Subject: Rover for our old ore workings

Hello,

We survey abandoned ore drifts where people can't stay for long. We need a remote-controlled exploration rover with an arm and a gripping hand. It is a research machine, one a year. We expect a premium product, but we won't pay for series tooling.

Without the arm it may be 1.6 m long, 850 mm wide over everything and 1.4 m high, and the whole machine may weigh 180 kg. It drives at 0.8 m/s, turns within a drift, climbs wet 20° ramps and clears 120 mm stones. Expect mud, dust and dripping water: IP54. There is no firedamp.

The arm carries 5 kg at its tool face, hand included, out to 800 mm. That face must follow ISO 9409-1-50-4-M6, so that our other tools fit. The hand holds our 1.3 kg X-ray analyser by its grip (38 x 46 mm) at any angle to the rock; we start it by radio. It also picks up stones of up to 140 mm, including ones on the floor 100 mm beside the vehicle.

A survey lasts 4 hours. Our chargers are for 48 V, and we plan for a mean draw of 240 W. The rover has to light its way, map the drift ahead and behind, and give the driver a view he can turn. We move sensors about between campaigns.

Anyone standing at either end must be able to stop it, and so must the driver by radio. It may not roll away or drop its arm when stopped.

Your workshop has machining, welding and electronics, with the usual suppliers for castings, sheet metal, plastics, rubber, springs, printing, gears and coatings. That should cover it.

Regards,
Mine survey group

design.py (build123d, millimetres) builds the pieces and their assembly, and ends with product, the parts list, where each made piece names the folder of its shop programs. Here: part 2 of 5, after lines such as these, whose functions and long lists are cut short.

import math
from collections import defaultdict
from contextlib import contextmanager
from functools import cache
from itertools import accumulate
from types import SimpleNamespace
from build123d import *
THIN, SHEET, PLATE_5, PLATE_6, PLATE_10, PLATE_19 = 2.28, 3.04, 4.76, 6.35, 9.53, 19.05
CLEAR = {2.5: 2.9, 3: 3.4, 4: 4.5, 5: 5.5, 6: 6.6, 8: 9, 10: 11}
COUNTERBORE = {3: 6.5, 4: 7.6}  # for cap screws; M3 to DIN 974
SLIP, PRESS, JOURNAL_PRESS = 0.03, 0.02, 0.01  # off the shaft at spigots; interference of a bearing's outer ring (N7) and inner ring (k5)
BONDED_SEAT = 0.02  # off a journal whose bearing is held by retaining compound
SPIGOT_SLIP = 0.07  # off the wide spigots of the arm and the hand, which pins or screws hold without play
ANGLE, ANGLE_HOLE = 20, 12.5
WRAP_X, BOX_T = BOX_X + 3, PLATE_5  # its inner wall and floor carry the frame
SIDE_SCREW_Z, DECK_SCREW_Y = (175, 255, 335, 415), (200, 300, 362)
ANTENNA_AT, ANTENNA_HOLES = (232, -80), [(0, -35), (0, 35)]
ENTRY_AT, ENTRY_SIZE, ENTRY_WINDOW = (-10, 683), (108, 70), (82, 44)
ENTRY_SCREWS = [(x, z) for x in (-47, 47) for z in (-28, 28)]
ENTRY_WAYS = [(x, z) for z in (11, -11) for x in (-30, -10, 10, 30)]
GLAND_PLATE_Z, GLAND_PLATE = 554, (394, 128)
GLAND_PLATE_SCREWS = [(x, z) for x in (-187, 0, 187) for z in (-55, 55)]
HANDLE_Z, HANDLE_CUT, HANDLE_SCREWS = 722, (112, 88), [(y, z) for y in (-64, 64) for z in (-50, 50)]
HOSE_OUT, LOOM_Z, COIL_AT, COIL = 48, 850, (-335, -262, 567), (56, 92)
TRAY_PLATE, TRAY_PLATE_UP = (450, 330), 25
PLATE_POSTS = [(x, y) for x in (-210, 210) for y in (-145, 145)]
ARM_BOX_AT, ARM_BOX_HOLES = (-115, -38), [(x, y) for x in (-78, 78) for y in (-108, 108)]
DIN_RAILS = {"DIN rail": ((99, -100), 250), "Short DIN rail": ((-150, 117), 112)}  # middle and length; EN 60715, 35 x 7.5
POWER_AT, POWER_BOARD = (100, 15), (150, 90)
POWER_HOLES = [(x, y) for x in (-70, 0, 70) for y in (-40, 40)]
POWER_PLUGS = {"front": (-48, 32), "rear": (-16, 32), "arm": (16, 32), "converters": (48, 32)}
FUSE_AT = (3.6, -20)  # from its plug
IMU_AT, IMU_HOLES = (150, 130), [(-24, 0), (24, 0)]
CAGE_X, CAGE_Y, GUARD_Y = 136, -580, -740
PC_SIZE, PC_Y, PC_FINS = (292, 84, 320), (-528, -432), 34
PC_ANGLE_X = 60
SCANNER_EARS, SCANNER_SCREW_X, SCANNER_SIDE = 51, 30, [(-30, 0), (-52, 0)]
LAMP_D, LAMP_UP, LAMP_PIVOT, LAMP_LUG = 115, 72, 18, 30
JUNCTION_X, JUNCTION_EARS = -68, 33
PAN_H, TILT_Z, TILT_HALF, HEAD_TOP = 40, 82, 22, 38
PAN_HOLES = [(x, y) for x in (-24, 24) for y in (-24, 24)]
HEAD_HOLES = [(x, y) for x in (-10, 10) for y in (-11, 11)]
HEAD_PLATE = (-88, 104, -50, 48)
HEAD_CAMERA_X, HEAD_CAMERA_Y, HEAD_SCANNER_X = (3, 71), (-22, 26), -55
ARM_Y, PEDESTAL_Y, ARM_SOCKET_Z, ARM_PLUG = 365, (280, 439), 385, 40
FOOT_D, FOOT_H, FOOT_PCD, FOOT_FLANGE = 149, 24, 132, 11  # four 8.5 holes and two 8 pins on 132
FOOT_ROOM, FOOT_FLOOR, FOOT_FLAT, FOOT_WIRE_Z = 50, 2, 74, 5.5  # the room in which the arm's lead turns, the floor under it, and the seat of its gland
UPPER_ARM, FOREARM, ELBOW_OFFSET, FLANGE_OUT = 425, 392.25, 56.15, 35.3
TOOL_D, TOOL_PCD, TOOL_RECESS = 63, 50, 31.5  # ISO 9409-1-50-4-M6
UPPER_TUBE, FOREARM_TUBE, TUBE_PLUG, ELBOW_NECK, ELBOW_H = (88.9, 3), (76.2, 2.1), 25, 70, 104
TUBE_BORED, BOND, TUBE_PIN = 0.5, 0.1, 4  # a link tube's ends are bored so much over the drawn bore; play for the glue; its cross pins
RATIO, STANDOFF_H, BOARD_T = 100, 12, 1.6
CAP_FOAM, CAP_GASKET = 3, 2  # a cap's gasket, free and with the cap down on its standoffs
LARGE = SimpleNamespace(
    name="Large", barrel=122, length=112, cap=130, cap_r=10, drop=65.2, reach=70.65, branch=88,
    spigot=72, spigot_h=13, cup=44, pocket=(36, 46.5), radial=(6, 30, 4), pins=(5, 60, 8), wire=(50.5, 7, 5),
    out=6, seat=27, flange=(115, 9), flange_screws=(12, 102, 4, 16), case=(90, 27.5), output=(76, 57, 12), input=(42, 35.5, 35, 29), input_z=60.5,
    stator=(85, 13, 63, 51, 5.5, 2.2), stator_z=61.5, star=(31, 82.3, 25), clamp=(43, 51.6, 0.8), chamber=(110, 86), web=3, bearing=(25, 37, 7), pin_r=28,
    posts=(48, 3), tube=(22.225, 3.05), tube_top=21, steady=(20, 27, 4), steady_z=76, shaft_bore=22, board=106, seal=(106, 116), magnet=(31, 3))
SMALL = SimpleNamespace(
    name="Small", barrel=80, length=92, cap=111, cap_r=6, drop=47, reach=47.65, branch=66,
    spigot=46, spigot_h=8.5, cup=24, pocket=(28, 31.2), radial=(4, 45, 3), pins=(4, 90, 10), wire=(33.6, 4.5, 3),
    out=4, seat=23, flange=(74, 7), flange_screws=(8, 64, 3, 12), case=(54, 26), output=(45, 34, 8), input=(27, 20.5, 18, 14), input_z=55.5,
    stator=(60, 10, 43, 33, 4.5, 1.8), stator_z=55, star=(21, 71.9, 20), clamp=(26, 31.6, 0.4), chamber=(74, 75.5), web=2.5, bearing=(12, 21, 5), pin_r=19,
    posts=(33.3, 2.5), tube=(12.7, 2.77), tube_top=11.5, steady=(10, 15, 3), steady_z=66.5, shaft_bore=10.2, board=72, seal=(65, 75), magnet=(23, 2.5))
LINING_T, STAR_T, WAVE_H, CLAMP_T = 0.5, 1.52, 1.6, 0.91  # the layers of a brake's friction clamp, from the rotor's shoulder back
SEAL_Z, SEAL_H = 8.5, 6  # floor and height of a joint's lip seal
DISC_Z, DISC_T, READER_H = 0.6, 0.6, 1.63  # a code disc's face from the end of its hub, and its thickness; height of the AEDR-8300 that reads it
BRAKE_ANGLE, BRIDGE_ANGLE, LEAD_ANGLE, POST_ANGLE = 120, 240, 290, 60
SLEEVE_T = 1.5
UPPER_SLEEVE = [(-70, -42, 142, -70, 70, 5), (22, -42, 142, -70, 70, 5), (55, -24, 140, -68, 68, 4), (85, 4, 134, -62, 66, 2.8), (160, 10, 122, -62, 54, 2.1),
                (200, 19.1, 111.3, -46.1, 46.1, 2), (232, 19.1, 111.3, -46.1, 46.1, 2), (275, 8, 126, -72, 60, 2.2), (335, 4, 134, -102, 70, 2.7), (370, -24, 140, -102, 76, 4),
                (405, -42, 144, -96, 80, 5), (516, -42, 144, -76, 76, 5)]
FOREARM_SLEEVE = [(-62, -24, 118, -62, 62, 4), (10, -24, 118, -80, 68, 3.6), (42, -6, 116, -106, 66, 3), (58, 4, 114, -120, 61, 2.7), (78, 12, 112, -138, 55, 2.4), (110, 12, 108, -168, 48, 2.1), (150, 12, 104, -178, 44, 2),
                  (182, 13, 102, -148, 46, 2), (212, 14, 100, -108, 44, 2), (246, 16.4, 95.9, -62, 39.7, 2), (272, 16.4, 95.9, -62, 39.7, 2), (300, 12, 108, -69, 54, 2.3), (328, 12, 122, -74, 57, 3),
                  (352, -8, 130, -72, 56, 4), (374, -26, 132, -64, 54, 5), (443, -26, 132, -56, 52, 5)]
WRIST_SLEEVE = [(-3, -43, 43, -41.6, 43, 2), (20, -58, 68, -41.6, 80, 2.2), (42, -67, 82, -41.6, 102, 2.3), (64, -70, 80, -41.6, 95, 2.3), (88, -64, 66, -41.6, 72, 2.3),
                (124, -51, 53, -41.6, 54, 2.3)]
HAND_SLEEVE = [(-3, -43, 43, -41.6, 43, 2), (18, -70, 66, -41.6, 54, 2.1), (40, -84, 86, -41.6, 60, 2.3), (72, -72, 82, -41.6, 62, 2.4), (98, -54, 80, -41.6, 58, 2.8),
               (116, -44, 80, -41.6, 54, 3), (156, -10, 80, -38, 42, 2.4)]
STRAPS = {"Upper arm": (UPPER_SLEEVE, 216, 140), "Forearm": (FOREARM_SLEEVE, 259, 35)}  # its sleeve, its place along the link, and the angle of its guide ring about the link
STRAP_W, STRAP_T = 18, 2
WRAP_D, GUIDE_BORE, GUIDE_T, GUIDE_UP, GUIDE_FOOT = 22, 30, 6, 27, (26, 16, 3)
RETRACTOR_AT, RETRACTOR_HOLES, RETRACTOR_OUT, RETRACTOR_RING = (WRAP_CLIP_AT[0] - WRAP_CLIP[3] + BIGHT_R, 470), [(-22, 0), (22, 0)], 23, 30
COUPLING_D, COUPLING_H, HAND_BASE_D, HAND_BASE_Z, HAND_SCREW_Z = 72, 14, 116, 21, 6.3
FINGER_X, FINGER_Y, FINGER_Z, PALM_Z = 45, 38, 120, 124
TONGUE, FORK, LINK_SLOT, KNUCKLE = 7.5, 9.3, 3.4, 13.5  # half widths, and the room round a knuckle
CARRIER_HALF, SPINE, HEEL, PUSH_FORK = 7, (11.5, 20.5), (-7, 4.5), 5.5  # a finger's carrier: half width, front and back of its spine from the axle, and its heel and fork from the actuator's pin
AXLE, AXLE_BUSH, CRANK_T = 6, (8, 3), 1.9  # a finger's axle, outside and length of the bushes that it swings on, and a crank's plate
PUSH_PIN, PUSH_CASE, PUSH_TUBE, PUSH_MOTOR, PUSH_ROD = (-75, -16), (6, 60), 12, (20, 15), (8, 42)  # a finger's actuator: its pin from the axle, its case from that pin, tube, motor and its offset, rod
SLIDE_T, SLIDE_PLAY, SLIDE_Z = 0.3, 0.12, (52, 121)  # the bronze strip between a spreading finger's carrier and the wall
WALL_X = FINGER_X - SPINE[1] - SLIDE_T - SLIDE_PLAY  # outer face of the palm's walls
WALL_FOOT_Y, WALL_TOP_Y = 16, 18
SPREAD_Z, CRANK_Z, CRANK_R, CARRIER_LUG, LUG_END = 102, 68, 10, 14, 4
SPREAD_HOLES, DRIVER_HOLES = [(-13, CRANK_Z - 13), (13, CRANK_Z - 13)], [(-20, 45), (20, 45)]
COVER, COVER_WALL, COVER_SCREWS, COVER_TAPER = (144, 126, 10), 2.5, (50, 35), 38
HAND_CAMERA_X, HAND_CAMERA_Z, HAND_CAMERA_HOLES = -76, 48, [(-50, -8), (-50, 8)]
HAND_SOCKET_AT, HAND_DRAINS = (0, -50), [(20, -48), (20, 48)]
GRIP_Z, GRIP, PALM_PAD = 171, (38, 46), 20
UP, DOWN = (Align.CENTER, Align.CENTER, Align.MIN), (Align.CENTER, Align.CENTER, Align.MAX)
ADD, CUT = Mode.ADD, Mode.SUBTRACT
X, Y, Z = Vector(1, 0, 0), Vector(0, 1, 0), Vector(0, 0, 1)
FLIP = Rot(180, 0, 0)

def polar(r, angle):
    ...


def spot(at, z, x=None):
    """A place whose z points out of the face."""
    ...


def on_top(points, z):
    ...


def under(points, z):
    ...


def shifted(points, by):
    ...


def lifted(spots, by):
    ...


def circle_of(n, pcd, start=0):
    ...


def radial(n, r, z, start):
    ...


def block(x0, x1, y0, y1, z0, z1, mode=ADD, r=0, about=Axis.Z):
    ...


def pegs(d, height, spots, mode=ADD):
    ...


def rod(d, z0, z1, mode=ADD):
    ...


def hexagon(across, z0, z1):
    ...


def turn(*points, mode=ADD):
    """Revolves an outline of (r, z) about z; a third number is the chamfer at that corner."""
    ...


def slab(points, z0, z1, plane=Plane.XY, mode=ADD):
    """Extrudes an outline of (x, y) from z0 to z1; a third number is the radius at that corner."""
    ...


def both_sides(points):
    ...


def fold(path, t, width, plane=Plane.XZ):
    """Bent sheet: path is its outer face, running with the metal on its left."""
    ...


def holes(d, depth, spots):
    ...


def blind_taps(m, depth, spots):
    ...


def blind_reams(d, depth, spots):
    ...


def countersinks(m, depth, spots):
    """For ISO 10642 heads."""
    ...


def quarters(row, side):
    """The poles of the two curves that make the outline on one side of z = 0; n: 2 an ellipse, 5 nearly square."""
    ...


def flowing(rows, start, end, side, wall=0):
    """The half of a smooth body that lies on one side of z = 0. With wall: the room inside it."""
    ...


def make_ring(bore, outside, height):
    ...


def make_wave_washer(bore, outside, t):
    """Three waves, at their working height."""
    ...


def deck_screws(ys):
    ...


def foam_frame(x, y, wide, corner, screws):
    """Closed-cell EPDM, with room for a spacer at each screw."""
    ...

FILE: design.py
def make_gland_plate_gasket():
    return foam_frame(GLAND_PLATE[0] / 2, GLAND_PLATE[1] / 2, 20, 10, GLAND_PLATE_SCREWS)


def make_gland_plate():
    with BuildPart() as plate:
        block(-GLAND_PLATE[0] / 2, GLAND_PLATE[0] / 2, -GLAND_PLATE[1] / 2, GLAND_PLATE[1] / 2, 0, THIN, r=10)
        holes(CLEAR[4], THIN, on_top(GLAND_PLATE_SCREWS, THIN))
    return plate.part


def din_holes(rail):
    return [(way * (DIN_RAILS[rail][1] / 2 - 8), 0) for way in (-1, 1)]


def make_mounting_plate():
    with BuildPart() as plate:
        block(-TRAY_PLATE[0] / 2, TRAY_PLATE[0] / 2, -TRAY_PLATE[1] / 2, TRAY_PLATE[1] / 2, 0, PLATE_5, r=6)
        block(-92, 92, 80, 142, 0, PLATE_5, CUT, 8)  # way for the cables from the floor's glands
        holes(CLEAR[5], PLATE_5, on_top(PLATE_POSTS, PLATE_5))
        holes(5, PLATE_5, on_top(shifted(ARM_BOX_HOLES, ARM_BOX_AT), PLATE_5))
        holes(4, PLATE_5, on_top([p for rail, (at, _) in DIN_RAILS.items() for p in shifted(din_holes(rail), at)] + shifted(IMU_HOLES, IMU_AT), PLATE_5))
        holes(3, PLATE_5, on_top(shifted(POWER_HOLES, POWER_AT), PLATE_5))
    return plate.part


def make_power_board():
    with BuildPart() as board:
        block(-POWER_BOARD[0] / 2, POWER_BOARD[0] / 2, -POWER_BOARD[1] / 2, POWER_BOARD[1] / 2, 0, BOARD_T)
        holes(3.2, BOARD_T, on_top(POWER_HOLES, BOARD_T))
        holes(2.4, BOARD_T, on_top(shifted(POWER_PLUGS.values(), FUSE_AT), BOARD_T))  # pegs of the fuse holders
    return board.part


def make_arm_controller():
    with BuildPart() as case:
        block(-86, 86, -116, 116, 0, 3, r=4)
        block(-86, 86, -98, 98, 3, 230, r=4)
        for k in range(9):
            block(-70 + 16 * k, -62 + 16 * k, -80, 80, 224, 230, CUT)  # cooling ribs
        holes(CLEAR[5], 3, on_top(ARM_BOX_HOLES, 3))
    return case.part


def make_din_rail(name):
    half = DIN_RAILS[name][1] / 2
    with BuildPart() as rail:
        slab(both_sides([(13.5, 0), (13.5, 6.5), (17.5, 6.5), (17.5, 7.5), (12.5, 7.5), (12.5, 1)]), -half, half, Plane.YZ)
        holes(CLEAR[4], 1, on_top(din_holes(name), 1))
    return rail.part


@cache
def make_din_unit(width, deep, high):
    """A cased unit whose foot clips round the rail."""
    with BuildPart() as case:
        slab(both_sides([(deep / 2, 3), (deep / 2, 0.7 * high), (0.3 * deep, 0.7 * high), (0.3 * deep, high)]), -width / 2, width / 2, Plane.YZ)
        slab(both_sides([(16.9, 3), (16.9, 6.5), (17.5, 6.5), (17.5, 7.5)]), -width / 2, width / 2, Plane.YZ, CUT)
    return case.part


def make_imu():
    with BuildPart() as case:
        block(-29, 29, -20, 20, 0, 3, r=3)
        block(-18, 18, -20, 20, 3, 22, r=2)
        holes(CLEAR[4], 3, on_top(IMU_HOLES, 3))
    return case.part


@cache
def make_panel_body(thread, bezel, high, deep):
    """A lamp, button, socket or vent for a round panel hole; z = 0 is the panel's face."""
    with BuildPart() as body:
        turn((0, -deep), (thread / 2 - 1, -deep), (thread / 2 - 1, -14), (thread / 2, -14), (thread / 2, 0), (bezel / 2, 0), (bezel / 2, high, min(1.5, high / 3)), (0, high))
    return body.part


def bezel_seat(d, at):
    """The room for a lens or button behind the lip of its bezel."""
    pegs(d + 2.1, 1.55, [at], CUT)
    pegs(d + 0.1, 10, [at], CUT)


@cache
def make_bezel(high):
    with BuildPart() as body:
        add(make_panel_body(22, 29.5, high, 40))
        bezel_seat(22, Pos(0, 0, high - 3))
    return body.part


@cache
def make_panel_face(d, high, edge, collar=False):
    with BuildPart() as face:
        rod(d, 0, high)
        fillet(face.edges().sort_by(Axis.Z)[-1], edge)
        if collar:
            rod(d + 2, 0, 1.5)
    return face.part


def make_key_switch():
    with BuildPart() as switch:
        add(make_panel_body(22, 30, 6, 40))
        rod(17, 6, 10)
        block(-0.8, 0.8, -4, 4, 4, 10, CUT)
    return switch.part


def make_vent_plug():
    with BuildPart() as plug:
        add(make_panel_body(16, 20, 4, 16))
        block(-1, 1, -5, 5, 1.5, 4, CUT)
    return plug.part


def make_whip_antenna():
    """For the radio stop; it stands up from a knuckle."""
    with BuildPart() as antenna:
        add(make_panel_body(16, 20, 5, 16))
        rod(11, 5, 27)
        pegs(9, 22, [spot((0, 0, 21), Y)])
        pegs(6, 85, [spot((0, 0, 21), Y)])
    return antenna.part


def make_hose_elbow():
    with BuildPart() as elbow:
        turn((0, -12), (16, -12), (16, 0), (22, 0), (22, 8), (20, 8), (20, HOSE_OUT - 21), (0, HOSE_OUT - 21))
        block(-21, 21, -21, 21, HOSE_OUT - 26, HOSE_OUT + 21, r=12, about=None)
        pegs(41, 34, [spot((0, 0, HOSE_OUT), X)])
        rod(24, -12, HOSE_OUT, CUT)
        pegs(26, 47, [spot((-13, 0, HOSE_OUT), X)], CUT)
    return elbow.part


def make_cable_entry(ways):
    """The frame and its grommets are split, so leads go in with their plugs on; a way that isn't used has a blind grommet."""
    x, y = ENTRY_SIZE[0] / 2, ENTRY_SIZE[1] / 2
    with BuildPart() as frame:
        block(-x, x, -y, y, 0, 17, r=4)
        for x0, y0 in ENTRY_WAYS:
            block(x0 - 9, x0 + 9, y0 - 10, y0 + 10, 15, 17, CUT)  # split grommets
        holes(9, 17, on_top(ways, 17))
        holes(CLEAR[4], 17, on_top(ENTRY_SCREWS, 17))
        holes(8.5, 11, on_top(ENTRY_SCREWS, 17))
    return frame.part


def make_side_handle():
    x, y = HANDLE_CUT[0] / 2 - 0.5, HANDLE_CUT[1] / 2 - 0.5
    with BuildPart() as handle:
        block(-72, 72, -59, 59, 0, 9, r=10)
        block(-x, x, -y, y, -22, 0, r=6)
        block(3 - x, x - 3, 3 - y, y - 3, -19, 9, CUT, 5)
        block(-x, x, 6, 22, -3, 9, r=4, about=Axis.X)  # grip bar
        holes(4, 7, under(HANDLE_SCREWS, 0))
    return handle.part


def make_roof_antenna():
    with BuildPart() as antenna:
        slab([(-58, 0), (58, 0), (50, 10, 4), (-30, 21, 30), (-56, 21, 4)], -23, 23, Plane.YZ)
        chamfer([e for e in antenna.edges() if abs(e.center().X) > 22.9 and e.center().Z > 0.1], 2.5)
        holes(4, 7, under(ANTENNA_HOLES, 0))
    return antenna.part


# ---------------------------------------------------------------- computers, scanners, lamps
PC_TAPS = [*under([(-CAGE_X, 0), (CAGE_X, 0)], 0), *on_top([(-CAGE_X, 0), (CAGE_X, 0)], PC_SIZE[2])]
PC_FRONT_TAPS = [spot((x, -PC_SIZE[1] / 2, ANGLE_HOLE), -Y) for x in (-PC_ANGLE_X, PC_ANGLE_X)]


def make_computer():
    x, y, z = PC_SIZE[0] / 2, PC_SIZE[1] / 2, PC_SIZE[2]
    with BuildPart() as case:
        block(-x, x, -y + 2, y, 0, z)
        with Locations(*[(way * x, 1, 20 + (z - 40) * k / (PC_FINS - 1)) for way in (-1, 1) for k in range(PC_FINS)]):
            Box(24, 2 * y, 4.6, mode=CUT)
        pegs(16, 12, on_top([(-75 + 30 * k, 0) for k in range(6)], z))  # sealed sockets
        holes(5, 12, PC_TAPS + PC_FRONT_TAPS)
    return case.part


def make_computer_face():
    x, y, z = PC_SIZE[0] / 2 - 13, PC_SIZE[1] / 2, PC_SIZE[2]
    with BuildPart() as face:
        block(-x, x, -y, 2 - y, 0, z)
        holes(CLEAR[5], 2, PC_FRONT_TAPS)
        holes(6, 0.8, [spot((way * 116, -y, 30 + 52 * k), -Y) for way in (-1, 1) for k in range(6)])  # sunk screws
    return face.part


SCANNER_TAPS = [spot((way * SCANNER_EARS, y, z), way * X) for way in (-1, 1) for y, z in SCANNER_SIDE]
SCANNER_Y = -70  # its axis, from the bar's face


def make_scanner_bracket():
    x = SCANNER_EARS + SHEET
    with BuildPart() as bracket:
        fold([(x, -64), (x, 0), (-x, 0), (-x, -64)], SHEET, 40, Plane.XY)
        holes(CLEAR[5], SHEET, [spot((way * SCANNER_SCREW_X, 0, 0), Y) for way in (-1, 1)] + [s * Pos(0, 0, SHEET) for s in SCANNER_TAPS])
    return bracket.part


def scanner_outline(inset):
    x = SCANNER_EARS - inset
    return both_sides([(x, -18 - inset, 5), (x, SCANNER_Y - 52 + inset, 46 - inset)])


def make_scanner_case():
    with BuildPart() as case:
        slab(scanner_outline(0), -22, 68)
        block(-16, 16, SCANNER_Y - 53, SCANNER_Y - 51, 10, 36, CUT)
        holes(4.5, 2, [spot((x, SCANNER_Y - 52, z), -Y) for x in (-11, 11) for z in (17, 30)])  # status lamps
        block(-3.5, 3.5, SCANNER_Y - 53, SCANNER_Y - 50, 24, 34, CUT)  # display
        block(-4, 4, SCANNER_Y - 53, SCANNER_Y - 50, -16, 2, CUT)  # service socket's flap
        holes(5, 8, SCANNER_TAPS)
    return case.part


def make_scanner_lid():
    with BuildPart() as lid:
        slab(scanner_outline(0), 68, 82)
        chamfer(lid.faces().sort_by(Axis.Z)[-1].edges(), 3)
        pegs(15, 22, on_top([(x, -45) for x in (-30, 0, 30)], 82))
    return lid.part


def make_scanner_hood():
    with BuildPart() as hood:
        turn((0, 0), (40, 0), (40, -6), (38, -8), (47, -36), (47, -50, 3), (0, -50))
    return hood.part


def make_lamp_bracket():
    x, top = LAMP_LUG / 2 + SHEET, LAMP_PIVOT + 11
    with BuildPart() as bracket:
        fold([(-x, top), (-x, 0), (x, 0), (x, top)], SHEET, 24, Plane.XZ)
        slab([(-12, -1), (12, -1), (12, top, 10), (-12, top, 10)], -x, x, Plane.YZ, Mode.INTERSECT)
        holes(CLEAR[5], SHEET, [Pos(0, 0, SHEET)])
        holes(CLEAR[6], 2 * x, [spot((x, 0, LAMP_PIVOT), X)])
    return bracket.part


def make_lamp_housing():
    """It shines along z; its lug points to -y."""
    r = LAMP_D / 2
    with BuildPart() as lamp:
        turn((0, 26), (r - 5, 26), (r - 5, 30), (r, 30, 1), (r, 14), (r - 1, -8), (r - 12, -26), (20, -32), (0, -32))
        with BuildPart(mode=Mode.PRIVATE) as gap:
            slab([(24, -34), (r + 1, -34), (r + 1, 12), (r - 7, 8), (r - 18, -14), (24, -22)], -2, 2, Plane.XZ)
        with PolarLocations(0, 30):
            add(gap.part, mode=CUT)
        slab([(-LAMP_UP - 10, -10, 9.5), (18 - r, -10), (18 - r, 10), (-LAMP_UP - 10, 10, 9.5)], -LAMP_LUG / 2, LAMP_LUG / 2, Plane.YZ)
        holes(CLEAR[6], LAMP_LUG, [spot((LAMP_LUG / 2, -LAMP_UP, 0), X)])
    return lamp.part


def make_junction_box():
    with BuildPart() as box:
        block(-25, 25, -32, 22, 3, 62, r=3)
        block(-JUNCTION_EARS - 7, JUNCTION_EARS + 7, -9, 9, 0, 3, r=3)
        block(-26, 26, -33, -24, 3, 63, r=3, about=Axis.Y)
        holes(CLEAR[5], 3, on_top([(-JUNCTION_EARS, 0), (JUNCTION_EARS, 0)], 3))
    return box.part


def make_depth_camera():
    """It looks along y."""
    with BuildPart() as camera:
        block(-124, 124, -30, 36, 18, 60, r=3, about=Axis.X)
        block(-22, 22, -25, 25, 0, 18, r=6)
        rod(5, -12, 0)
        holes(22, 2, [spot((x, 36, 39), Y) for x in (-95, -45, 0)])
    return camera.part


# ---------------------------------------------------------------- pan and tilt head
def make_head_foot():
    with BuildPart() as foot:
        block(-30, 30, -30, 30, 0, PLATE_6, r=4)
        countersinks(8, PLATE_6, [Pos(0, 0, PLATE_6)])
        holes(CLEAR[4], PLATE_6, on_top(PAN_HOLES, PLATE_6))
    return foot.part


PAN_OUTPUT_HOLES, TILT_OUTPUT_HOLES = [(0, -25), (0, 25)], [(-8, 0), (8, 0)]
TILT_TAPS = [spot((way * TILT_HALF, y, 0), way * X) for way in (-1, 1) for y, _ in TILT_OUTPUT_HOLES]


def make_pan_drive():
    with BuildPart() as case:
        block(-30, 30, -30, 30, 0, PAN_H - 7, r=3)
        block(-66, -30, -22, 14, 2, PAN_H - 7, r=4, about=Axis.X)  # stepper motor
        holes(20.4, 20.3, [Pos(0, 0, PAN_H - 7)])
        holes(4, 8, under(PAN_HOLES, 0))
    return case.part


def make_pan_output():
    with BuildPart() as table:
        turn((0, PAN_H - 27), (10, PAN_H - 27), (10, PAN_H - 6.7), (29.5, PAN_H - 6.7), (29.5, PAN_H, 0.5), (0, PAN_H))
        holes(4, 6.7, on_top(PAN_OUTPUT_HOLES, PAN_H))
    return table.part


def make_tilt_drive():
    """The origin lies on the tilt axis, which is x."""
    low = PAN_H - TILT_Z
    with BuildPart() as case:
        block(-19, 19, -20, 20, low, 22, r=2)
        block(-12, 12, -30, 30, low, low + 4, r=3)
        pegs(24, 30, [spot((-19, 0, low + 13), -X)])  # stepper motor
        holes(24.4, 38, [spot((19, 0, 0), X)])
        holes(CLEAR[4], 4, on_top(PAN_OUTPUT_HOLES, low + 4))
        holes(3.5, 1, [spot((x, -20, z), -Y) for x in (-14, 14) for z in (low + 9, 17)])  # sunk screws of its cover
    return case.part


def make_tilt_output():
    with BuildPart() as shaft:
        pegs(24, 2 * TILT_HALF, [spot((-TILT_HALF, 0, 0), X)])
        holes(4, 8, TILT_TAPS)
    return shaft.part


def make_head_bracket():
    x = TILT_HALF + SHEET
    with BuildPart() as bracket:
        fold([(x, -13), (x, HEAD_TOP), (2, HEAD_TOP)], SHEET, 34, Plane.XZ)
        slab([(-17, -13, 12), (17, -13, 12), (17, HEAD_TOP + 1), (-17, HEAD_TOP + 1)], 0, x, Plane.YZ, Mode.INTERSECT)
        holes(CLEAR[4], SHEET, lifted(TILT_TAPS, SHEET))
        holes(3, SHEET, on_top(HEAD_HOLES, HEAD_TOP))
    return bracket.part


HEAD_CAMERA_HOLES, HEAD_SCANNER_HOLES = [(0, y) for y in HEAD_CAMERA_Y], [(-20, -20), (20, 20)]


def make_head_plate():
    with BuildPart() as plate:
        block(*HEAD_PLATE, 0, PLATE_5, r=3)
        countersinks(3, PLATE_5, on_top(HEAD_HOLES, PLATE_5))
        holes(CLEAR[3], PLATE_5, on_top([*[p for x in HEAD_CAMERA_X for p in shifted(HEAD_CAMERA_HOLES, (x, 0))], *shifted(HEAD_SCANNER_HOLES, (HEAD_SCANNER_X, 0))], PLATE_5))
    return plate.part


def make_head_camera():
    with BuildPart() as camera:
        block(-21, 21, -28, 40, 0, 46, r=4, about=Axis.Y)
        pegs(44, 58, [spot((0, -28, 23), -Y)])  # lens tube
        bezel_seat(38, spot((0, -82, 23), -Y))
        holes(3, 6, under(HEAD_CAMERA_HOLES, 0))
    return camera.part


def make_head_scanner_case():
    with BuildPart() as case:
        block(-30, 30, -30, 30, 0, 44, r=5)
        pegs(14, 18, [spot((-30, 10, 16), -X)])
        holes(3, 6, under(HEAD_SCANNER_HOLES, 0))
    return case.part


def make_head_scanner_hood():
    with BuildPart() as hood:
        turn((0, 0), (22, 0), (21, 4), (17.5, 42, 2), (0, 42))
    return hood.part


# ---------------------------------------------------------------- arm joints, in two sizes
def socket_of(j):
    """The branch's face: z points into it, x along the joint's axis."""
    return spot((j.reach, 0, -j.drop), -X, Z)


def radial_spots(j, r, frame=Pos(), pattern=None):
    n, start = pattern or j.radial[:2]
    return [frame * s for s in radial(n, r, (j.spigot_h + 0.5) / 2 if j is SMALL else j.spigot_h / 2, start)]


def pin_spots(j, r, frame=Pos()):
    """Two solid grooved pins through socket and spigot clock a link and carry its torque without play: 2.1 kN each at 150 N m, 0.6 kN at 28"""
    return radial_spots(j, r, frame, (2, j.pins[1]))


def cut_socket(j, outside, frame=Pos()):
    """The seat for a spigot, with its ring of countersunk radial screws and the holes for its pins."""
    pegs(j.spigot, j.spigot_h + 0.6, [frame], CUT)
    with Locations(frame):
        Cone(j.spigot / 2 + 0.5, j.spigot / 2, 0.5, align=UP, mode=CUT)
    countersinks(j.radial[2], (outside - j.spigot) / 2 + 1, radial_spots(j, outside / 2, frame))
    holes(j.pins[0], (outside - j.spigot) / 2 + 3, pin_spots(j, outside / 2 + 2, frame))


def flange_spots(j, z):
    n, pcd = j.flange_screws[:2]
    return on_top(circle_of(n, pcd, 180 / n), z)


def output_spots(j, z):
    _, pcd, n = j.output
    return on_top(circle_of(n, pcd, 180 / n), z)


def input_spots(j, z):
    return under(circle_of(6, j.input[1]), z)


def post_spots(j, z):
    return under(circle_of(3, 2 * j.posts[0], POST_ANGLE), z)


def lead_at(j):
    return polar((j.stator[0] + j.stator[2]) / 4 - 0.3, LEAD_ANGLE)


def board_z(j):
    return -j.chamber[1] - j.web - STANDOFF_H


def clamp_z(j):
    """Where the rotor's shoulder, the lining, the star, the wave spring and the clamp plate end."""
    return list(accumulate((CLAMP_T, WAVE_H, STAR_T, LINING_T), initial=-j.star[1]))[::-1]


def board_terminals(j):
    """All on the cap's side of a joint's board, each a lead's turn away from where that lead comes through."""
    x, y = polar(j.pin_r, BRAKE_ANGLE)
    return {"branch": polar(0.35 * j.board, 38), "shaft": (0, 6.2 * j.wire[2]), "outlet": (-6.2 * j.wire[2], 0), "motor": polar(math.hypot(*lead_at(j)), BRIDGE_ANGLE), "brake": (x - 9.5, y)}


def tee(barrel, z0, z1, branch, z, reach, blend):
    """A barrel with a branch along x, blended where they meet."""
    with BuildPart(mode=Mode.PRIVATE) as body:
        with Locations(Rot(0, 0, 180)):
            with Locations((0, 0, z0)):
                Cylinder(barrel / 2, z1 - z0, align=UP)
        pegs(branch, reach, [spot((0, 0, z), X, Z)])
        fillet([e for e in body.edges() if e.geom_type not in (GeomType.CIRCLE, GeomType.LINE)], blend)
    return body.part


def housing_body(j, stock=0):
    return tee(j.barrel, -j.length - stock, stock - 0.5, j.branch, -j.drop, j.reach + stock, 2.5)


def joint_housing(j):
    (motor, _, _, _, _, rim), (chamber, floor), lip = j.stator, j.chamber, j.flange[0] / 2 + 0.2
    seal_r = j.seal[1] / 2
    bore_end = j.seat + j.case[1] + 0.5
    with BuildPart() as housing:
        add(housing_body(j))
        turn((0, 0), (seal_r + 1, 0), (seal_r, -1), (seal_r, -SEAL_Z), (lip, -SEAL_Z), (lip, -j.seat), (j.case[0] / 2 + 0.5, -j.seat), (j.case[0] / 2, -j.seat - 0.5), (j.case[0] / 2, -bore_end), (0, -bore_end), mode=CUT)
        turn((0, -bore_end), (motor / 2 - rim + 1, -bore_end), (motor / 2 - rim + 1, -j.stator_z), (motor / 2 + 0.025, -j.stator_z), (motor / 2 + 0.025, 0.5 - floor), (motor / 2 + 0.525, -floor),
             (chamber / 2, -floor), (chamber / 2, 0.5 - j.length), (chamber / 2 + 0.5, -j.length), (0, -j.length), mode=CUT)
        cut_socket(j, j.branch, socket_of(j))
        pegs(j.pocket[0], j.reach - j.pocket[1], [socket_of(j)], CUT)  # way for the cable, on to the board
        holes(j.wire[1], floor - j.drop, under([(j.wire[0], 0)], -floor))
        blind_taps(j.flange_screws[2], j.flange_screws[3] - j.flange[1] + 1, flange_spots(j, -j.seat))
        blind_taps(j.posts[1], 6.5, post_spots(j, -floor))
    return housing.part


def output_flange(j):
    """Screwed to the reducer's output; its spigot carries the next link, its hard-anodised skirt is the seal's track, and its rim keeps grit off the lip."""
    r, spigot, m = j.flange[0] / 2, (j.spigot - SPIGOT_SLIP) / 2, j.flange_screws[2]
    tube, shaft, out, floor, track = j.tube_top / 2, j.input[2] / 2 + 1, j.out, (j.spigot_h - m - 1) / 2, j.seal[0] / 2
    with BuildPart() as flange:
        turn((tube, 1.7 - out, 0.3), (shaft, 1.7 - out), (shaft, -out), (j.output[0] / 2, -out), (j.output[0] / 2, -out - 2), (j.case[0] / 2 + 1, -out - 2), (j.case[0] / 2 + 1, -9.5), (track, -9.5, 1),
             (track, -2), (r, -2), (r, 0, 0.5), (spigot, 0), (spigot, j.spigot_h, 0.5), (j.cup / 2, j.spigot_h, 0.5), (j.cup / 2, floor), (tube, floor, 0.4))
        holes(CLEAR[m], j.spigot_h + out, output_spots(j, j.spigot_h))
        holes(COUNTERBORE[m], j.spigot_h - 0.5 * (m > 3), output_spots(j, j.spigot_h))
        holes(m, spigot - j.cup / 2 + 0.5, radial_spots(j, spigot))
        holes(j.pins[0], spigot - j.cup / 2 + 0.5, pin_spots(j, spigot))
    return flange.part


def rotor_shaft(j):
    """It carries the magnets, behind them the brake's star, and in its bore the bearing that steadies the wire tube.
    Its rear bearing covers its screws and goes on last, so it slides on and is bonded: a press would bear on the reducer."""
    pilot, seat, neck, bore = j.input[0] / 2, (j.stator[3] - SLIP) / 2, (j.bearing[0] - BONDED_SEAT) / 2, j.shaft_bore / 2
    front, collar, end, (shoulder, _, _, rear, _) = j.stator[4] - j.stator_z, 2 - j.stator_z, board_z(j) + 2.5, clamp_z(j)
    hub, ring, relief, floor = j.clamp[0] / 2, (j.steady[1] - JOURNAL_PRESS) / 2, j.steady[1] / 2 - 1, -j.steady_z
    with BuildPart() as shaft:
        turn((pilot, front, 0.3), (seat + 2.5, front, 0.3), (seat + 2.5, collar), (seat, collar), (seat, shoulder, 0.3), (hub, shoulder), (hub, rear, 0.3), (neck, rear), (neck, end, 0.3), (bore, end),
             (bore, floor - 0.5), (relief, floor - 0.5), (relief, floor), (ring, floor), (ring, -j.input_z, 0.3), (pilot, -j.input_z))
        holes(CLEAR[3] - 0.2, -rear - j.input_z, input_spots(j, rear))
    return shaft.part


def brake_star(j):
    """The solenoid's pin drops between its spokes. The star is loose on the rotor, pressed on a lining by a wave spring, and slips until the rotor stands:
    180 N x (0.35 + 0.15) x 23.6 mm = 2.1 N m in a large joint and 0.36 N m in a small one, 210 and 36 N m at the output and 76 N at most at the pin.
    The large spring is squeezed 1.1 at 162 N a mm, to 850 MPa; the level arm with its full load asks 143 N m of the shoulder."""
    with BuildPart() as star:
        with BuildSketch():
            Circle(j.pin_r - 2)
            with PolarLocations(j.star[0] / 2, 6, start_angle=30):
                Rectangle(j.star[0], 5)
            Circle(j.clamp[0] / 2 + 0.1, mode=CUT)
        extrude(amount=STAR_T)
    return star.part


def brake_clamp(j):
    """Screwed down on the rotor's hub, which sets the wave spring's height."""
    with BuildPart() as plate:
        rod(j.clamp[1], 0, CLAMP_T)
        rod(j.bearing[0] + 0.3, 0, CLAMP_T, CUT)
        holes(CLEAR[3] - 0.2, CLAMP_T, input_spots(j, 0))
    return plate.part


def make_brake_lining(j):
    return make_ring(j.clamp[0] + 0.4, j.clamp[1] - 0.6 * (j is LARGE), LINING_T)


def make_brake_spring(j):
    return make_wave_washer(j.clamp[0] + 0.4, *j.clamp[1:])


def bearing_z(j):
    return -j.chamber[1] - 0.5 - j.bearing[2]


def end_shield(j):
    r, z, seat, back = j.chamber[0] / 2 - 0.05, -j.chamber[1], (j.bearing[1] - JOURNAL_PRESS) / 2, bearing_z(j)
    with BuildPart() as shield:
        turn((seat, z, 0.4), (r, z, 0.4), (r, z - j.web, 0.3), (seat + 2.7, z - j.web), (seat + 2.7, back - 1.2, 0.3), (seat - 1.5, back - 1.2), (seat - 1.5, back), (seat, back))
        holes(CLEAR[j.posts[1]], j.web, post_spots(j, z - j.web))
        holes(6, j.web, under([polar(j.pin_r, BRAKE_ANGLE)], z - j.web))
        holes(j.wire[1], j.web, under([(j.wire[0], 0), lead_at(j)], z - j.web))
    return shield.part


def ring_z(j):
    return board_z(j) - 7

def wire_tube(j):
    """It seats on a shoulder in the output flange, runs in a bearing inside the rotor, and carries the output encoder's ring against a shoulder."""
    r, bore, plug, journal, (neck, seat) = j.tube[0] / 2, j.tube[0] / 2 - j.tube[1], (j.tube_top - SLIP) / 2, (j.steady[0] - SLIP) / 2, ((j.steady[0] - less) / 2 for less in (0.5, 1 + SLIP))
    step, end = j.steady[2] + 1 - j.steady_z, ring_z(j)
    with BuildPart() as tube:
        turn((bore, 4), (plug, 4, 0.3), (plug, 1.7 - j.out), (r, 1.7 - j.out), (r, step), (journal, step), (journal, -j.steady_z - 1), (neck, -j.steady_z - 2), (neck, end + j.magnet[1]), (seat, end + j.magnet[1]),
             (seat, end, 0.3), (bore, end))
    return tube.part


def drive_board(j):
    """The bus passes its flat, the leads of motor and brake its holes; it lies face down, so its y is the joint's -y."""
    with BuildPart() as board:
        rod(j.board, 0, BOARD_T)
        rod(board_bore(j), 0, BOARD_T, CUT)
        block(j.wire[0] - j.wire[2] / 2 - 1, j.board, -j.board, j.board, 0, BOARD_T, CUT)
        holes(j.posts[1] + 0.2, BOARD_T, on_top(circle_of(3, 2 * j.posts[0], POST_ANGLE), BOARD_T))
        for (x, y), d in board_ways(j):
            holes(d, BOARD_T, [Pos(x, -y, BOARD_T)])
    return board.part


def board_ways(j):
    return (lead_at(j), j.wire[1]), (polar(j.pin_r, BRAKE_ANGLE), 3)


def board_bore(j):
    return j.steady[0] + 2


def cap_seat(j):
    return board_z(j) - BOARD_T - STANDOFF_H


def joint_cap(j):
    """z = 0 is its rim."""
    high, post, m = j.cap - j.length - CAP_GASKET, -cap_seat(j) - j.length - CAP_GASKET, j.posts[1]
    screws = circle_of(3, 2 * j.posts[0], POST_ANGLE)
    with BuildPart() as cap:
        rod(j.barrel, 0, high)
        fillet(cap.edges().sort_by(Axis.Z)[-1], j.cap_r)
        with BuildPart(mode=CUT) as room:
            rod(j.barrel - 6, 0, high - 2)
            fillet(room.edges().sort_by(Axis.Z)[-1], j.cap_r - 2.5)
            pegs(3 * m + 1, high, on_top(screws, post), CUT)
        holes(CLEAR[m], high, on_top(screws, high))
        holes(2 * m + 0.3, high - post - 3, on_top(screws, high))
    return cap.part


def cap_gasket(j):
    return make_ring(j.barrel - 6, j.barrel, CAP_FOAM)


def tube_seat(tube):
    return tube[0] - 2 * tube[1] + TUBE_BORED


def tube_pins(tube, z, frame=Pos()):
    """Two solid grooved pins clock a bonded end to its tube, and back the glue up"""
    return [frame * s for s in radial(2, tube[0] / 2, z, 0)]


def tube_end(j, tube):
    """Bonded and pinned into a link's tube; its spigot sits in a joint's branch."""
    spigot, plug, bore, cone = (j.spigot - SPIGOT_SLIP) / 2, (tube_seat(tube) - BOND) / 2, j.spigot / 2 - 9, tube_gap(j)
    with BuildPart() as end:
        turn((bore, j.spigot_h, 0.5), (spigot, j.spigot_h, 0.5), (spigot, 0), (j.branch / 2, 0), (tube[0] / 2, 1 - cone), (tube[0] / 2, -cone), (plug, -cone), (plug, -cone - TUBE_PLUG, 0.8),
             (plug - 3, -cone - TUBE_PLUG), (plug - 3, -cone - 1), (bore, -cone - 1))
        holes(j.radial[2], 9.6, radial_spots(j, spigot))
        holes(j.pins[0], 9.6, pin_spots(j, spigot))
        holes(TUBE_PIN, 8, tube_pins(tube, -cone - TUBE_PLUG / 2))
    return end.part


def tube_gap(j):
    return 4 if j is LARGE else 8


def make_large_joint_housing():
    return joint_housing(LARGE)


def make_small_joint_housing():
    return joint_housing(SMALL)


def make_large_output_flange():
    return output_flange(LARGE)


def make_small_output_flange():
    return output_flange(SMALL)


def make_large_rotor_shaft():
    return rotor_shaft(LARGE)


def make_small_rotor_shaft():
    return rotor_shaft(SMALL)


def make_large_brake_star():
    return brake_star(LARGE)


def make_small_brake_star():
    return brake_star(SMALL)


def make_large_brake_clamp():
    return brake_clamp(LARGE)


def make_small_brake_clamp():
    return brake_clamp(SMALL)


def make_large_end_shield():
    return end_shield(LARGE)


def make_small_end_shield():
    return end_shield(SMALL)


def make_large_wire_tube():
    return wire_tube(LARGE)


def make_small_wire_tube():
    return wire_tube(SMALL)


def make_large_drive_board():
    return drive_board(LARGE)


def make_small_drive_board():
    return drive_board(SMALL)


def make_large_joint_cap():
    return joint_cap(LARGE)


def make_small_joint_cap():
    return joint_cap(SMALL)


def make_large_cap_gasket():
    return cap_gasket(LARGE)


def make_small_cap_gasket():
    return cap_gasket(SMALL)


def make_upper_arm_tube_end():
    return tube_end(LARGE, UPPER_TUBE)


def make_forearm_tube_end():
    return tube_end(SMALL, FOREARM_TUBE)


def make_reducer_housing(j):
    """Strain wave unit with a hollow input shaft; its output runs on a crossed roller bearing of its own."""
    with BuildPart() as case:
        turn((j.input[2] / 2 + 0.45, -j.seat - j.case[1]), (j.case[0] / 2, -j.seat - j.case[1], 0.8), (j.case[0] / 2, -j.seat), (j.flange[0] / 2, -j.seat), (j.flange[0] / 2, j.flange[1] - j.seat),
             (j.case[0] / 2, j.flange[1] - j.seat), (j.case[0] / 2, -j.out - 2.5, 0.8), (j.output[0] / 2 + 0.45, -j.out - 2.5), (j.output[0] / 2 + 0.45, 2 - j.seat), (j.input[2] / 2 + 0.45, 2 - j.seat))
        holes(j.flange_screws[2] + 0.5, j.flange[1], flange_spots(j, j.flange[1] - j.seat))
    return case.part


def make_reducer_output(j):
    with BuildPart() as disc:
        turn((j.input[2] / 2 + 0.45, 2.3 - j.seat), (j.output[0] / 2, 2.3 - j.seat, 0.5), (j.output[0] / 2, -j.out, 0.5), (j.input[2] / 2 + 0.45, -j.out))
        holes(j.flange_screws[2], 1.5 * j.flange_screws[2], output_spots(j, -j.out))
    return disc.part


def make_wave_generator(j):
    end, _, shaft, bore = j.input
    step = -j.seat - j.case[1] - 0.4
    with BuildPart() as wave:
        turn((bore / 2, -j.input_z), (end / 2, -j.input_z), (end / 2, step), (shaft / 2, step), (shaft / 2, 1 - j.out, 0.5), (bore / 2, 1 - j.out))
        holes(3, 4.5, input_spots(j, -j.input_z))
    return wave.part


def make_stator(j):
    outside, stack, bore = j.stator[:3]
    with BuildPart() as stator:
        rod(outside, -j.stator_z - stack, -j.stator_z)
        rod(bore, -j.stator_z - stack, -j.stator_z, CUT)
        with Locations((0, 0, -j.stator_z - stack / 2)), PolarLocations(bore / 2, 18):
            Box(2.4, 1.2, stack, mode=CUT)  # slot mouths
    return stator.part


def make_windings(j):
    outside, stack, bore, _, tall, rim = j.stator
    inner, outer = bore / 2 + 1.3, outside / 2 - rim
    with BuildPart() as coils:
        for z, end in ((-j.stator_z, tall - j.stator_z), (-j.stator_z - stack, -j.stator_z - stack - tall)):
            turn((inner, z), (outer, z), (outer, end, 0.3 * tall), (inner, end, 0.3 * tall))
    return coils.part


def make_rotor(j):
    _, stack, gap, bore = j.stator[:4]
    with BuildPart() as rotor:
        rod(gap - 1.2, -j.stator_z - stack - 2, 2 - j.stator_z)
        rod(bore, -j.stator_z - stack - 2, 2 - j.stator_z, CUT)
        with Locations((0, 0, -j.stator_z - stack / 2)), PolarLocations(gap / 2 - 0.6, 20):
            Box(5, 0.5, stack + 4, mode=CUT)  # between the magnets
    return rotor.part


def make_brake_solenoid():
    with BuildPart() as solenoid:
        turn((0, -7.7), (1.5, -7.7, 0.3), (1.5, -3), (3, -3), (3, 0), (5.5, 0), (5.5, 9, 0.5), (0, 9))
    return solenoid.part


def make_cable_bush(j):
    bore, r = j.wire[2] / 2 + 0.15, j.wire[1] / 2
    with BuildPart() as bush:
        turn((bore, -j.web), (r, -j.web), (r, 0), (r + 0.7, 0), (r + 0.7, 1, 0.3), (bore, 1, 0.3))
    return bush.part


def code_track_r(j):
    return j.bearing[1] / 2 + 0.5


def make_motor_encoder(j):
    """A reflective code disc; its hub is glued on flush with the rotor's end, which sets the gap to its reader on the board."""
    bore, rim = j.bearing[0] / 2 + 0.015, code_track_r(j) + 1.5
    with BuildPart() as disc:
        turn((bore, 0), (bore + 2, 0), (bore + 2, DISC_Z), (rim, DISC_Z), (rim, DISC_Z + DISC_T), (bore + 2, DISC_Z + DISC_T), (bore + 2, 3), (bore, 3))
    return disc.part


def make_output_encoder(j):
    return make_ring(j.steady[0] - 1, *j.magnet)


def make_joint_seal(j):
    """A slim lip seal in a steel case; its lip is drawn 0.1 into the track."""
    track, outside = (d / 2 for d in j.seal)
    with BuildPart() as seal_:
        turn((outside, 0), (outside, SEAL_H), (track + 0.6, SEAL_H), (track - 0.1, 2), (track + 0.6, 1), (track + 1.6, 1), (track + 1.6, SEAL_H - 1.5), (outside - 1.5, SEAL_H - 1.5), (outside - 1.5, 0))
    return seal_.part


# ---------------------------------------------------------------- arm links
FOOT_SOCKET = Pos(0, 0, FOOT_H) * FLIP
FOOT_BOLTS, FOOT_PINS = circle_of(4, FOOT_PCD, 45), circle_of(2, FOOT_PCD)
FOOT_SLOT = (10, 8.03)  # one pin sits in a hole and the other in a slot along their line
FOOT_GLAND = spot((0, FOOT_FLAT, FOOT_WIRE_Z), Y)


def pin_slot(at, size, depth):
    with BuildSketch() as slot:
        with Locations(at):
            SlotOverall(*size)
    extrude(slot.sketch, amount=depth, mode=CUT)


def make_pedestal():
    y0, y1 = (y - ARM_Y for y in PEDESTAL_Y)
    with BuildPart() as plate:
        slab(both_sides([(WRAP_X + 5, y0, 10), (WRAP_X + 5, 15, 10), (65, y1, 20)]), 0, PLATE_19)
        holes(CLEAR[5], PLATE_19, on_top(deck_screws([y - ARM_Y for y in DECK_SCREW_Y[1:]]), PLATE_19))
        holes(8, PLATE_19, on_top(FOOT_BOLTS, PLATE_19))
        blind_reams(7.98, 9, on_top(FOOT_PINS, PLATE_19))
    return plate.part


def make_arm_foot():
    """Closed underneath; the arm's lead leaves it to the rear, through a gland."""
    with BuildPart() as foot:
        turn((0, 0), (FOOT_D / 2, 0, 0.5), (FOOT_D / 2, FOOT_FLANGE, 1), (LARGE.branch / 2 + 1.5, FOOT_FLANGE), (LARGE.branch / 2, FOOT_FLANGE + 1.5), (LARGE.branch / 2, FOOT_H, 0.5), (0, FOOT_H))
        cut_socket(LARGE, LARGE.branch, FOOT_SOCKET)
        rod(FOOT_ROOM, FOOT_FLOOR, FOOT_H, CUT)
        block(-20, 20, FOOT_FLAT, FOOT_D, 0, FOOT_FLANGE, CUT)
        holes(6.8, FOOT_FLAT - FOOT_ROOM / 2 + 2, [FOOT_GLAND])
        holes(8, 9, [FOOT_GLAND])
        holes(8.5, FOOT_FLANGE, on_top(FOOT_BOLTS, FOOT_FLANGE))
        holes(8.02, FOOT_FLANGE, on_top(FOOT_PINS[:1], FOOT_FLANGE))
        with Locations(FOOT_PINS[0]):
            Cone(4.5, 3.5, 1, align=UP, mode=CUT)
        pin_slot(FOOT_PINS[1], FOOT_SLOT, FOOT_FLANGE)
    return foot.part


def make_foot_gland():
    with BuildPart() as gland:
        rod(8, -6, 0)
        hexagon(11, 0, 4)
        rod(9, 4, 6)
        hexagon(11, 6, 13)
        turn((0, 13), (5.2, 13), (5.2, 16, 1.5), (0, 16))
        rod(5.2, -6, 16, CUT)
    return gland.part


UPPER_TUBE_L = UPPER_ARM - 2 * (LARGE.reach + tube_gap(LARGE))
FOREARM_TUBE_L = FOREARM - ELBOW_NECK - SMALL.reach - tube_gap(SMALL)


def link_tube(tube, length):
    r, bore, seat, deep = tube[0] / 2, tube[0] / 2 - tube[1], tube_seat(tube) / 2, TUBE_PLUG + 0.5
    with BuildPart() as pipe:
        turn((r, 0), (r, length), (seat, length, 0.5), (seat, length - deep), (bore, length - deep), (bore, deep), (seat, deep), (seat, 0, 0.5))
        holes(TUBE_PIN, 5, tube_pins(tube, TUBE_PLUG / 2) + tube_pins(tube, length - TUBE_PLUG / 2))
    return pipe.part


def make_upper_arm_tube():
    return link_tube(UPPER_TUBE, UPPER_TUBE_L)


def make_forearm_tube():
    return link_tube(FOREARM_TUBE, FOREARM_TUBE_L)


def elbow_body(stock=0):
    with BuildPart(mode=Mode.PRIVATE) as body:
        add(tee(LARGE.branch, -stock, ELBOW_H - 6, FOREARM_TUBE[0], ELBOW_OFFSET, ELBOW_NECK + (TUBE_PLUG + stock if stock else 0), 2.5))
        turn((0, ELBOW_H - 6), (LARGE.branch / 2, ELBOW_H - 6), (LARGE.branch / 2 - 5, ELBOW_H - 1.5), (0, ELBOW_H))
    return body.part


def elbow_core(past=0):
    with BuildPart(mode=Mode.PRIVATE) as core:
        turn((0, -past), (32, -past), (32, 17), (37, 24), (37, ELBOW_H - 13), (31, ELBOW_H - 7.5), (0, ELBOW_H - 6.5))
        pegs(60, ELBOW_NECK + TUBE_PLUG + past, [spot((0, 0, ELBOW_OFFSET), X, Z)])
    return core.part


ELBOW_PLUG = spot((ELBOW_NECK, 0, ELBOW_OFFSET), X, Z)


def make_elbow():
    with BuildPart() as elbow:
        add(elbow_body())
        pegs(tube_seat(FOREARM_TUBE) - BOND, TUBE_PLUG, [ELBOW_PLUG])
        chamfer(elbow.faces().sort_by(Axis.X)[-1].edges(), 0.8)
        add(elbow_core(), mode=CUT)
        cut_socket(LARGE, LARGE.branch)
        holes(TUBE_PIN, 10, tube_pins(FOREARM_TUBE, TUBE_PLUG / 2, ELBOW_PLUG))
    return elbow.part


TOOL_SCREWS, TOOL_PIN, TOOL_SOCKET = circle_of(4, TOOL_PCD, 45), (TOOL_PCD / 2, 0), spot((-TOOL_D / 2, 0, 20), -X)


def make_tool_flange():
    """Its bore ends under the recess, so the arm stays shut with any tool or none."""
    with BuildPart() as flange:
        turn((10, 0), (SMALL.flange[0] / 2, 0, 0.5), (SMALL.flange[0] / 2, 10), (TOOL_D / 2, 14), (TOOL_D / 2, FLANGE_OUT, 0.5), (TOOL_RECESS / 2, FLANGE_OUT, 0.5), (TOOL_RECESS / 2, FLANGE_OUT - 6),
             (0, FLANGE_OUT - 6), (0, FLANGE_OUT - 10), (10, FLANGE_OUT - 10))
        cut_socket(SMALL, SMALL.flange[0])
        blind_taps(6, 11, on_top(TOOL_SCREWS, FLANGE_OUT))
        blind_reams(6.02, 6.5, on_top([TOOL_PIN], FLANGE_OUT))
        holes(8, TOOL_D / 2 - 8, [TOOL_SOCKET])
    return flange.part


def make_tool_socket():
    with BuildPart() as socket:
        turn((0, -12), (4, -12), (4, 0), (5, 0), (5, 7, 0.5), (0, 7))
    return socket.part


def make_cable_tie():
    """Round the tool flange, with its tail left on."""
    r = TOOL_D / 2
    with BuildPart() as tie:
        rod(TOOL_D + 2.6, 0, 4.8)
        block(-3, 3, r - 1, r + 6, -1, 5.8)
        block(-0.65, 0.65, r + 6, r + 64, 0, 4.8)
        rod(TOOL_D, -1, 5.8, CUT)
    return tie.part


SLEEVES = {  # rows, how the ends are closed, and where it is cut off along x and y
    "upper": (UPPER_SLEEVE, (70, "y"), (76, "y"), (-200, 700, 0.8, 200)),
    "forearm": (FOREARM_SLEEVE, (62, "y"), (50, "y"), (-200, 700, ELBOW_OFFSET - SMALL.drop + 0.8, 200)),
    "wrist": (WRIST_SLEEVE, None, (12, "flat"), (0.8, 200, -200, SMALL.reach - 0.8)),
    "hand": (HAND_SLEEVE, None, (14, "flat"), (0.8, 200, -200, SMALL.reach - 0.8)),
}


def sleeve_form(link, side, wall=SLEEVE_T):
    return flowing(*SLEEVES[link][:3], side, wall)


def sleeve(link, side):
    with BuildPart() as half:
        block(*SLEEVES[link][3], 0, side * 250)
        add(sleeve_form(link, side, 0), mode=Mode.INTERSECT)
        add(sleeve_form(link, side), mode=CUT)
    return half.part


def make_upper_arm_sleeve_top():
    return sleeve("upper", 1)


def make_upper_arm_sleeve_bottom():
    return sleeve("upper", -1)


def make_forearm_sleeve_top():
    return sleeve("forearm", 1)


def make_forearm_sleeve_bottom():
    return sleeve("forearm", -1)


def make_lower_wrist_sleeve_top():
    return sleeve("wrist", 1)


def make_lower_wrist_sleeve_bottom():
    return sleeve("wrist", -1)


def make_upper_wrist_sleeve_top():
    return sleeve("hand", 1)


def make_upper_wrist_sleeve_bottom():
    return sleeve("hand", -1)


def strap_row(link):
    rows, x, _ = STRAPS[link]
    return x, *min(rows, key=lambda row: abs(row[0] - x))[1:]


def guide_place(link):
    """Under the foot of a strap's guide ring; x runs along the link."""
    x, y0, y1, *_ = strap_row(link)
    return Pos(x, (y0 + y1) / 2, 0) * Rot(STRAPS[link][2], 0, 0) * Pos(0, 0, (y1 - y0) / 2)


def make_strap(link):
    """Drawn tight round the sleeve, and through the foot of its guide ring."""
    (x, y0, y1, z0, z1, n), (_, wide, high) = strap_row(link), GUIDE_FOOT
    r = (y1 - y0) / 2
    leaves = math.atan2(wide / 2, r + high) + math.acos(r / math.hypot(wide / 2, r + high))
    with BuildPart() as strap:
        for grow, mode in ((STRAP_T, ADD), (0, CUT)):
            row = x - STRAP_W / 2, y0 - grow, y1 + grow, z0 - grow, z1 + grow, n
            extrude(Face(Wire([Edge.make_bezier(*curve) for side in (-1, 1) for curve in quarters(row, side)])), amount=STRAP_W, dir=X, mode=mode)
            up, out = polar(r + grow - 0.3, math.degrees(leaves))
            slab(both_sides([(out, up - r), (wide / 2 + 0.3 * grow, high + grow)]), -STRAP_W / 2, STRAP_W / 2, Plane(guide_place(link) * spot((0, 0, 0), X)), mode)
    return strap.part


def guide_ring(at):
    with Locations(spot(at, X)):
        Torus((GUIDE_BORE + GUIDE_T) / 2, GUIDE_T / 2)


def make_guide_ring():
    """The wrap slides in it; the strap runs through its foot."""
    length, wide, high = GUIDE_FOOT
    with BuildPart() as guide:
        block(-length / 2, length / 2, -wide / 2, wide / 2, 0, GUIDE_UP - (GUIDE_BORE + GUIDE_T) / 2, r=2)
        block(-STRAP_W / 2 - 0.3, STRAP_W / 2 + 0.3, -wide, wide, high, high + STRAP_T + 0.3, CUT)
        guide_ring((0, 0, GUIDE_UP))
    return guide.part


def make_retractor():
    """A spring reel, which hangs under the panel's edge by its tab; z = 0 is the panel's face, and y points up."""
    with BuildPart() as reel:
        block(-30, 30, -50, 8, 0, 3, r=6)
        pegs(60, RETRACTOR_OUT + 11, [Pos(0, -46, 0)])
        fillet(reel.edges().sort_by(Axis.Z)[-1], 4)
        pegs(9, 10, [spot((0, -18, RETRACTOR_OUT), Y)])
        holes(CLEAR[4], 3, on_top(RETRACTOR_HOLES, 3))
    return reel.part


def make_retractor_ring():
    """The running ring on the end of its cord."""
    with BuildPart() as ring:
        guide_ring((0, RETRACTOR_RING, RETRACTOR_OUT))
        pegs(2, RETRACTOR_RING + 8 - (GUIDE_BORE + GUIDE_T) / 2, [spot((0, -8, RETRACTOR_OUT), Y)])
    return ring.part


# ---------------------------------------------------------------- hand
HAND_RADIAL = lambda r: radial(4, r, HAND_SCREW_Z, 22.5)
WALL_MID = WALL_X - PLATE_10 / 2
WALL_FEET = [(x, y) for x in (-WALL_MID, WALL_MID) for y in (-WALL_FOOT_Y, WALL_FOOT_Y)]
WALL_TOPS = [(x, y) for x in (-WALL_MID, WALL_MID) for y in (-WALL_TOP_Y, WALL_TOP_Y)]
PALM_TOP = PALM_Z + PLATE_5


def cover_screws(way):
    return [(way * x, y) for x, y in (polar(COVER_SCREWS[0], a) for a in (-COVER_SCREWS[1], COVER_SCREWS[1]))]


def make_coupling():
    """Its pilot centres it, and its pin clocks it and leaves with it. Pilot and pin hole are bored in one clamping, as are their seats in the flange."""
    r, pilot = (COUPLING_D - SPIGOT_SLIP) / 2, (TOOL_RECESS - SLIP) / 2
    with BuildPart() as coupling:
        turn((0, -4), (pilot, -4, 0.5), (pilot, 0), (r, 0, 0.5), (r, COUPLING_H, 0.5), (0, COUPLING_H))
        holes(CLEAR[6], COUPLING_H, on_top(TOOL_SCREWS, COUPLING_H))
        holes(11, 7, on_top(TOOL_SCREWS, COUPLING_H))
        blind_reams(5.98, 6, under([TOOL_PIN], 0))
        blind_taps(4, 10.5, HAND_RADIAL(r))
    return coupling.part


def make_hand_base():
    with BuildPart() as base:
        turn((COUPLING_D / 2, 1, 0.5), (43, 1, 0.5), (43, COUPLING_H), (HAND_BASE_D / 2, COUPLING_H, 0.5), (HAND_BASE_D / 2, HAND_BASE_Z), (10, HAND_BASE_Z), (10, COUPLING_H), (COUPLING_D / 2, COUPLING_H))
        countersinks(4, 8, HAND_RADIAL(43))
        countersinks(4, 7, under(WALL_FEET, COUPLING_H))
        holes(CLEAR[3], 7, on_top(cover_screws(1) + cover_screws(-1), HAND_BASE_Z))
        holes(4, 7, on_top(HAND_CAMERA_HOLES, HAND_BASE_Z))
        holes(10, 7, on_top([HAND_SOCKET_AT], HAND_BASE_Z))  # M10 x 0.75 for the socket
        holes(5, 7, on_top(HAND_DRAINS, HAND_BASE_Z))  # the palm isn't tight: its motors and driver are sealed, and drip water runs out here
    return base.part


def palm_wall(side):
    """Drawn flat: x across the hand, y along the tool from the flange."""
    slab(both_sides([(28, HAND_BASE_Z), *side]), 0, PLATE_10)
    blind_taps(4, 10, [*[spot((way * WALL_FOOT_Y, HAND_BASE_Z, PLATE_10 / 2), -Y) for way in (-1, 1)], *[spot((way * WALL_TOP_Y, PALM_Z, PLATE_10 / 2), Y) for way in (-1, 1)]])


def make_finger_wall():
    """Hard anodised, and wide enough to back both carriers over the whole spread. A carrier has 0.17 of end play, and lies on the wall after 0.004 rad, where its screw
    would cock after 0.006: the peak grip of 12 N m is then a pull of 420 N on the screw and 240 N on the strip, 50 from it."""
    with BuildPart() as wall:
        palm_wall([(32, 44, 8), (55, 54, 8), (55, 114, 8), (48, PALM_Z)])
        holes(8.03, PLATE_10, on_top([(-FINGER_Y, SPREAD_Z), (FINGER_Y, SPREAD_Z)], PLATE_10))
        holes(8.5, PLATE_10, on_top([(0, CRANK_Z)], PLATE_10))
        countersinks(3, PLATE_10, on_top(SPREAD_HOLES, PLATE_10))
        holes(12, PLATE_10, on_top([(0, 42)], PLATE_10))  # way for the motors' leads
    return wall.part


def make_thumb_wall():
    with BuildPart() as wall:
        palm_wall([(28, PALM_Z)])
        holes(CLEAR[6], PLATE_10, on_top([(0, SPREAD_Z)], PLATE_10))
        holes(CLEAR[3], PLATE_10, on_top([(-CARRIER_LUG, CRANK_Z)], PLATE_10))
        holes(3, PLATE_10, on_top(DRIVER_HOLES, PLATE_10))
    return wall.part


def make_palm_plate():
    with BuildPart() as palm:
        block(-28, 28, -58, 58, 0, PLATE_5, r=3)
        countersinks(4, PLATE_5, on_top(WALL_TOPS, PLATE_5))
    return palm.part


def make_palm_pad():
    with BuildPart() as pad:
        block(-16, 16, -50, 50, 0, PALM_PAD, r=8)
    return pad.part


CARRIER_PIVOT = spot((SPREAD_Z - FINGER_Z, SPINE[1], 0), Y)


def carrier_lug(side):
    return spot((CRANK_Z - FINGER_Z, SPINE[1], side * CARRIER_LUG), Y)


def finger_carrier(side):
    """A C round the actuator, from the eye for the axle to a forked heel; x points along the finger, z along the axle, and the lug for the spread link to that side."""
    (front, back), (u, v), eye, lug = SPINE, PUSH_PIN, 7.5, CRANK_Z - FINGER_Z
    sole, instep = (u + end for end in HEEL)
    with BuildPart() as carrier:
        slab([(SLIDE_Z[1] - FINGER_Z, back), (SLIDE_Z[1] - FINGER_Z, 15, 8), (eye, 4, 4), (eye, -eye, eye - 0.1), (-eye, -eye, eye - 0.1), (-eye, front, 5),
              (instep, front, 5), (instep, v - 5, 4), (sole, v - 5, 7), (sole, back, 4)], -CARRIER_HALF, CARRIER_HALF)
        block(lug - LUG_END, lug + LUG_END, back - PLATE_6, back, 0, side * (CARRIER_LUG + LUG_END))
        block(sole, instep, v - 5, v + PUSH_FORK, -LINK_SLOT, LINK_SLOT, CUT)
        through(AXLE - 0.02, [(0, 0)])
        through(3.98, [PUSH_PIN])
        holes(6, back - front, [CARRIER_PIVOT])
        holes(3, PLATE_6, [carrier_lug(side)])
    return carrier.part


def make_finger_carrier():
    return finger_carrier(1)


def make_lower_finger_carrier():
    return finger_carrier(-1)


def make_slide_strip():
    """Its origin is the pivot; x points along the finger."""
    with BuildPart() as strip:
        block(*(z - SPREAD_Z for z in SLIDE_Z), -CARRIER_HALF, CARRIER_HALF, 0, SLIDE_T, r=2)
        holes(8.5, SLIDE_T, [Pos(0, 0, SLIDE_T)])
    return strip.part
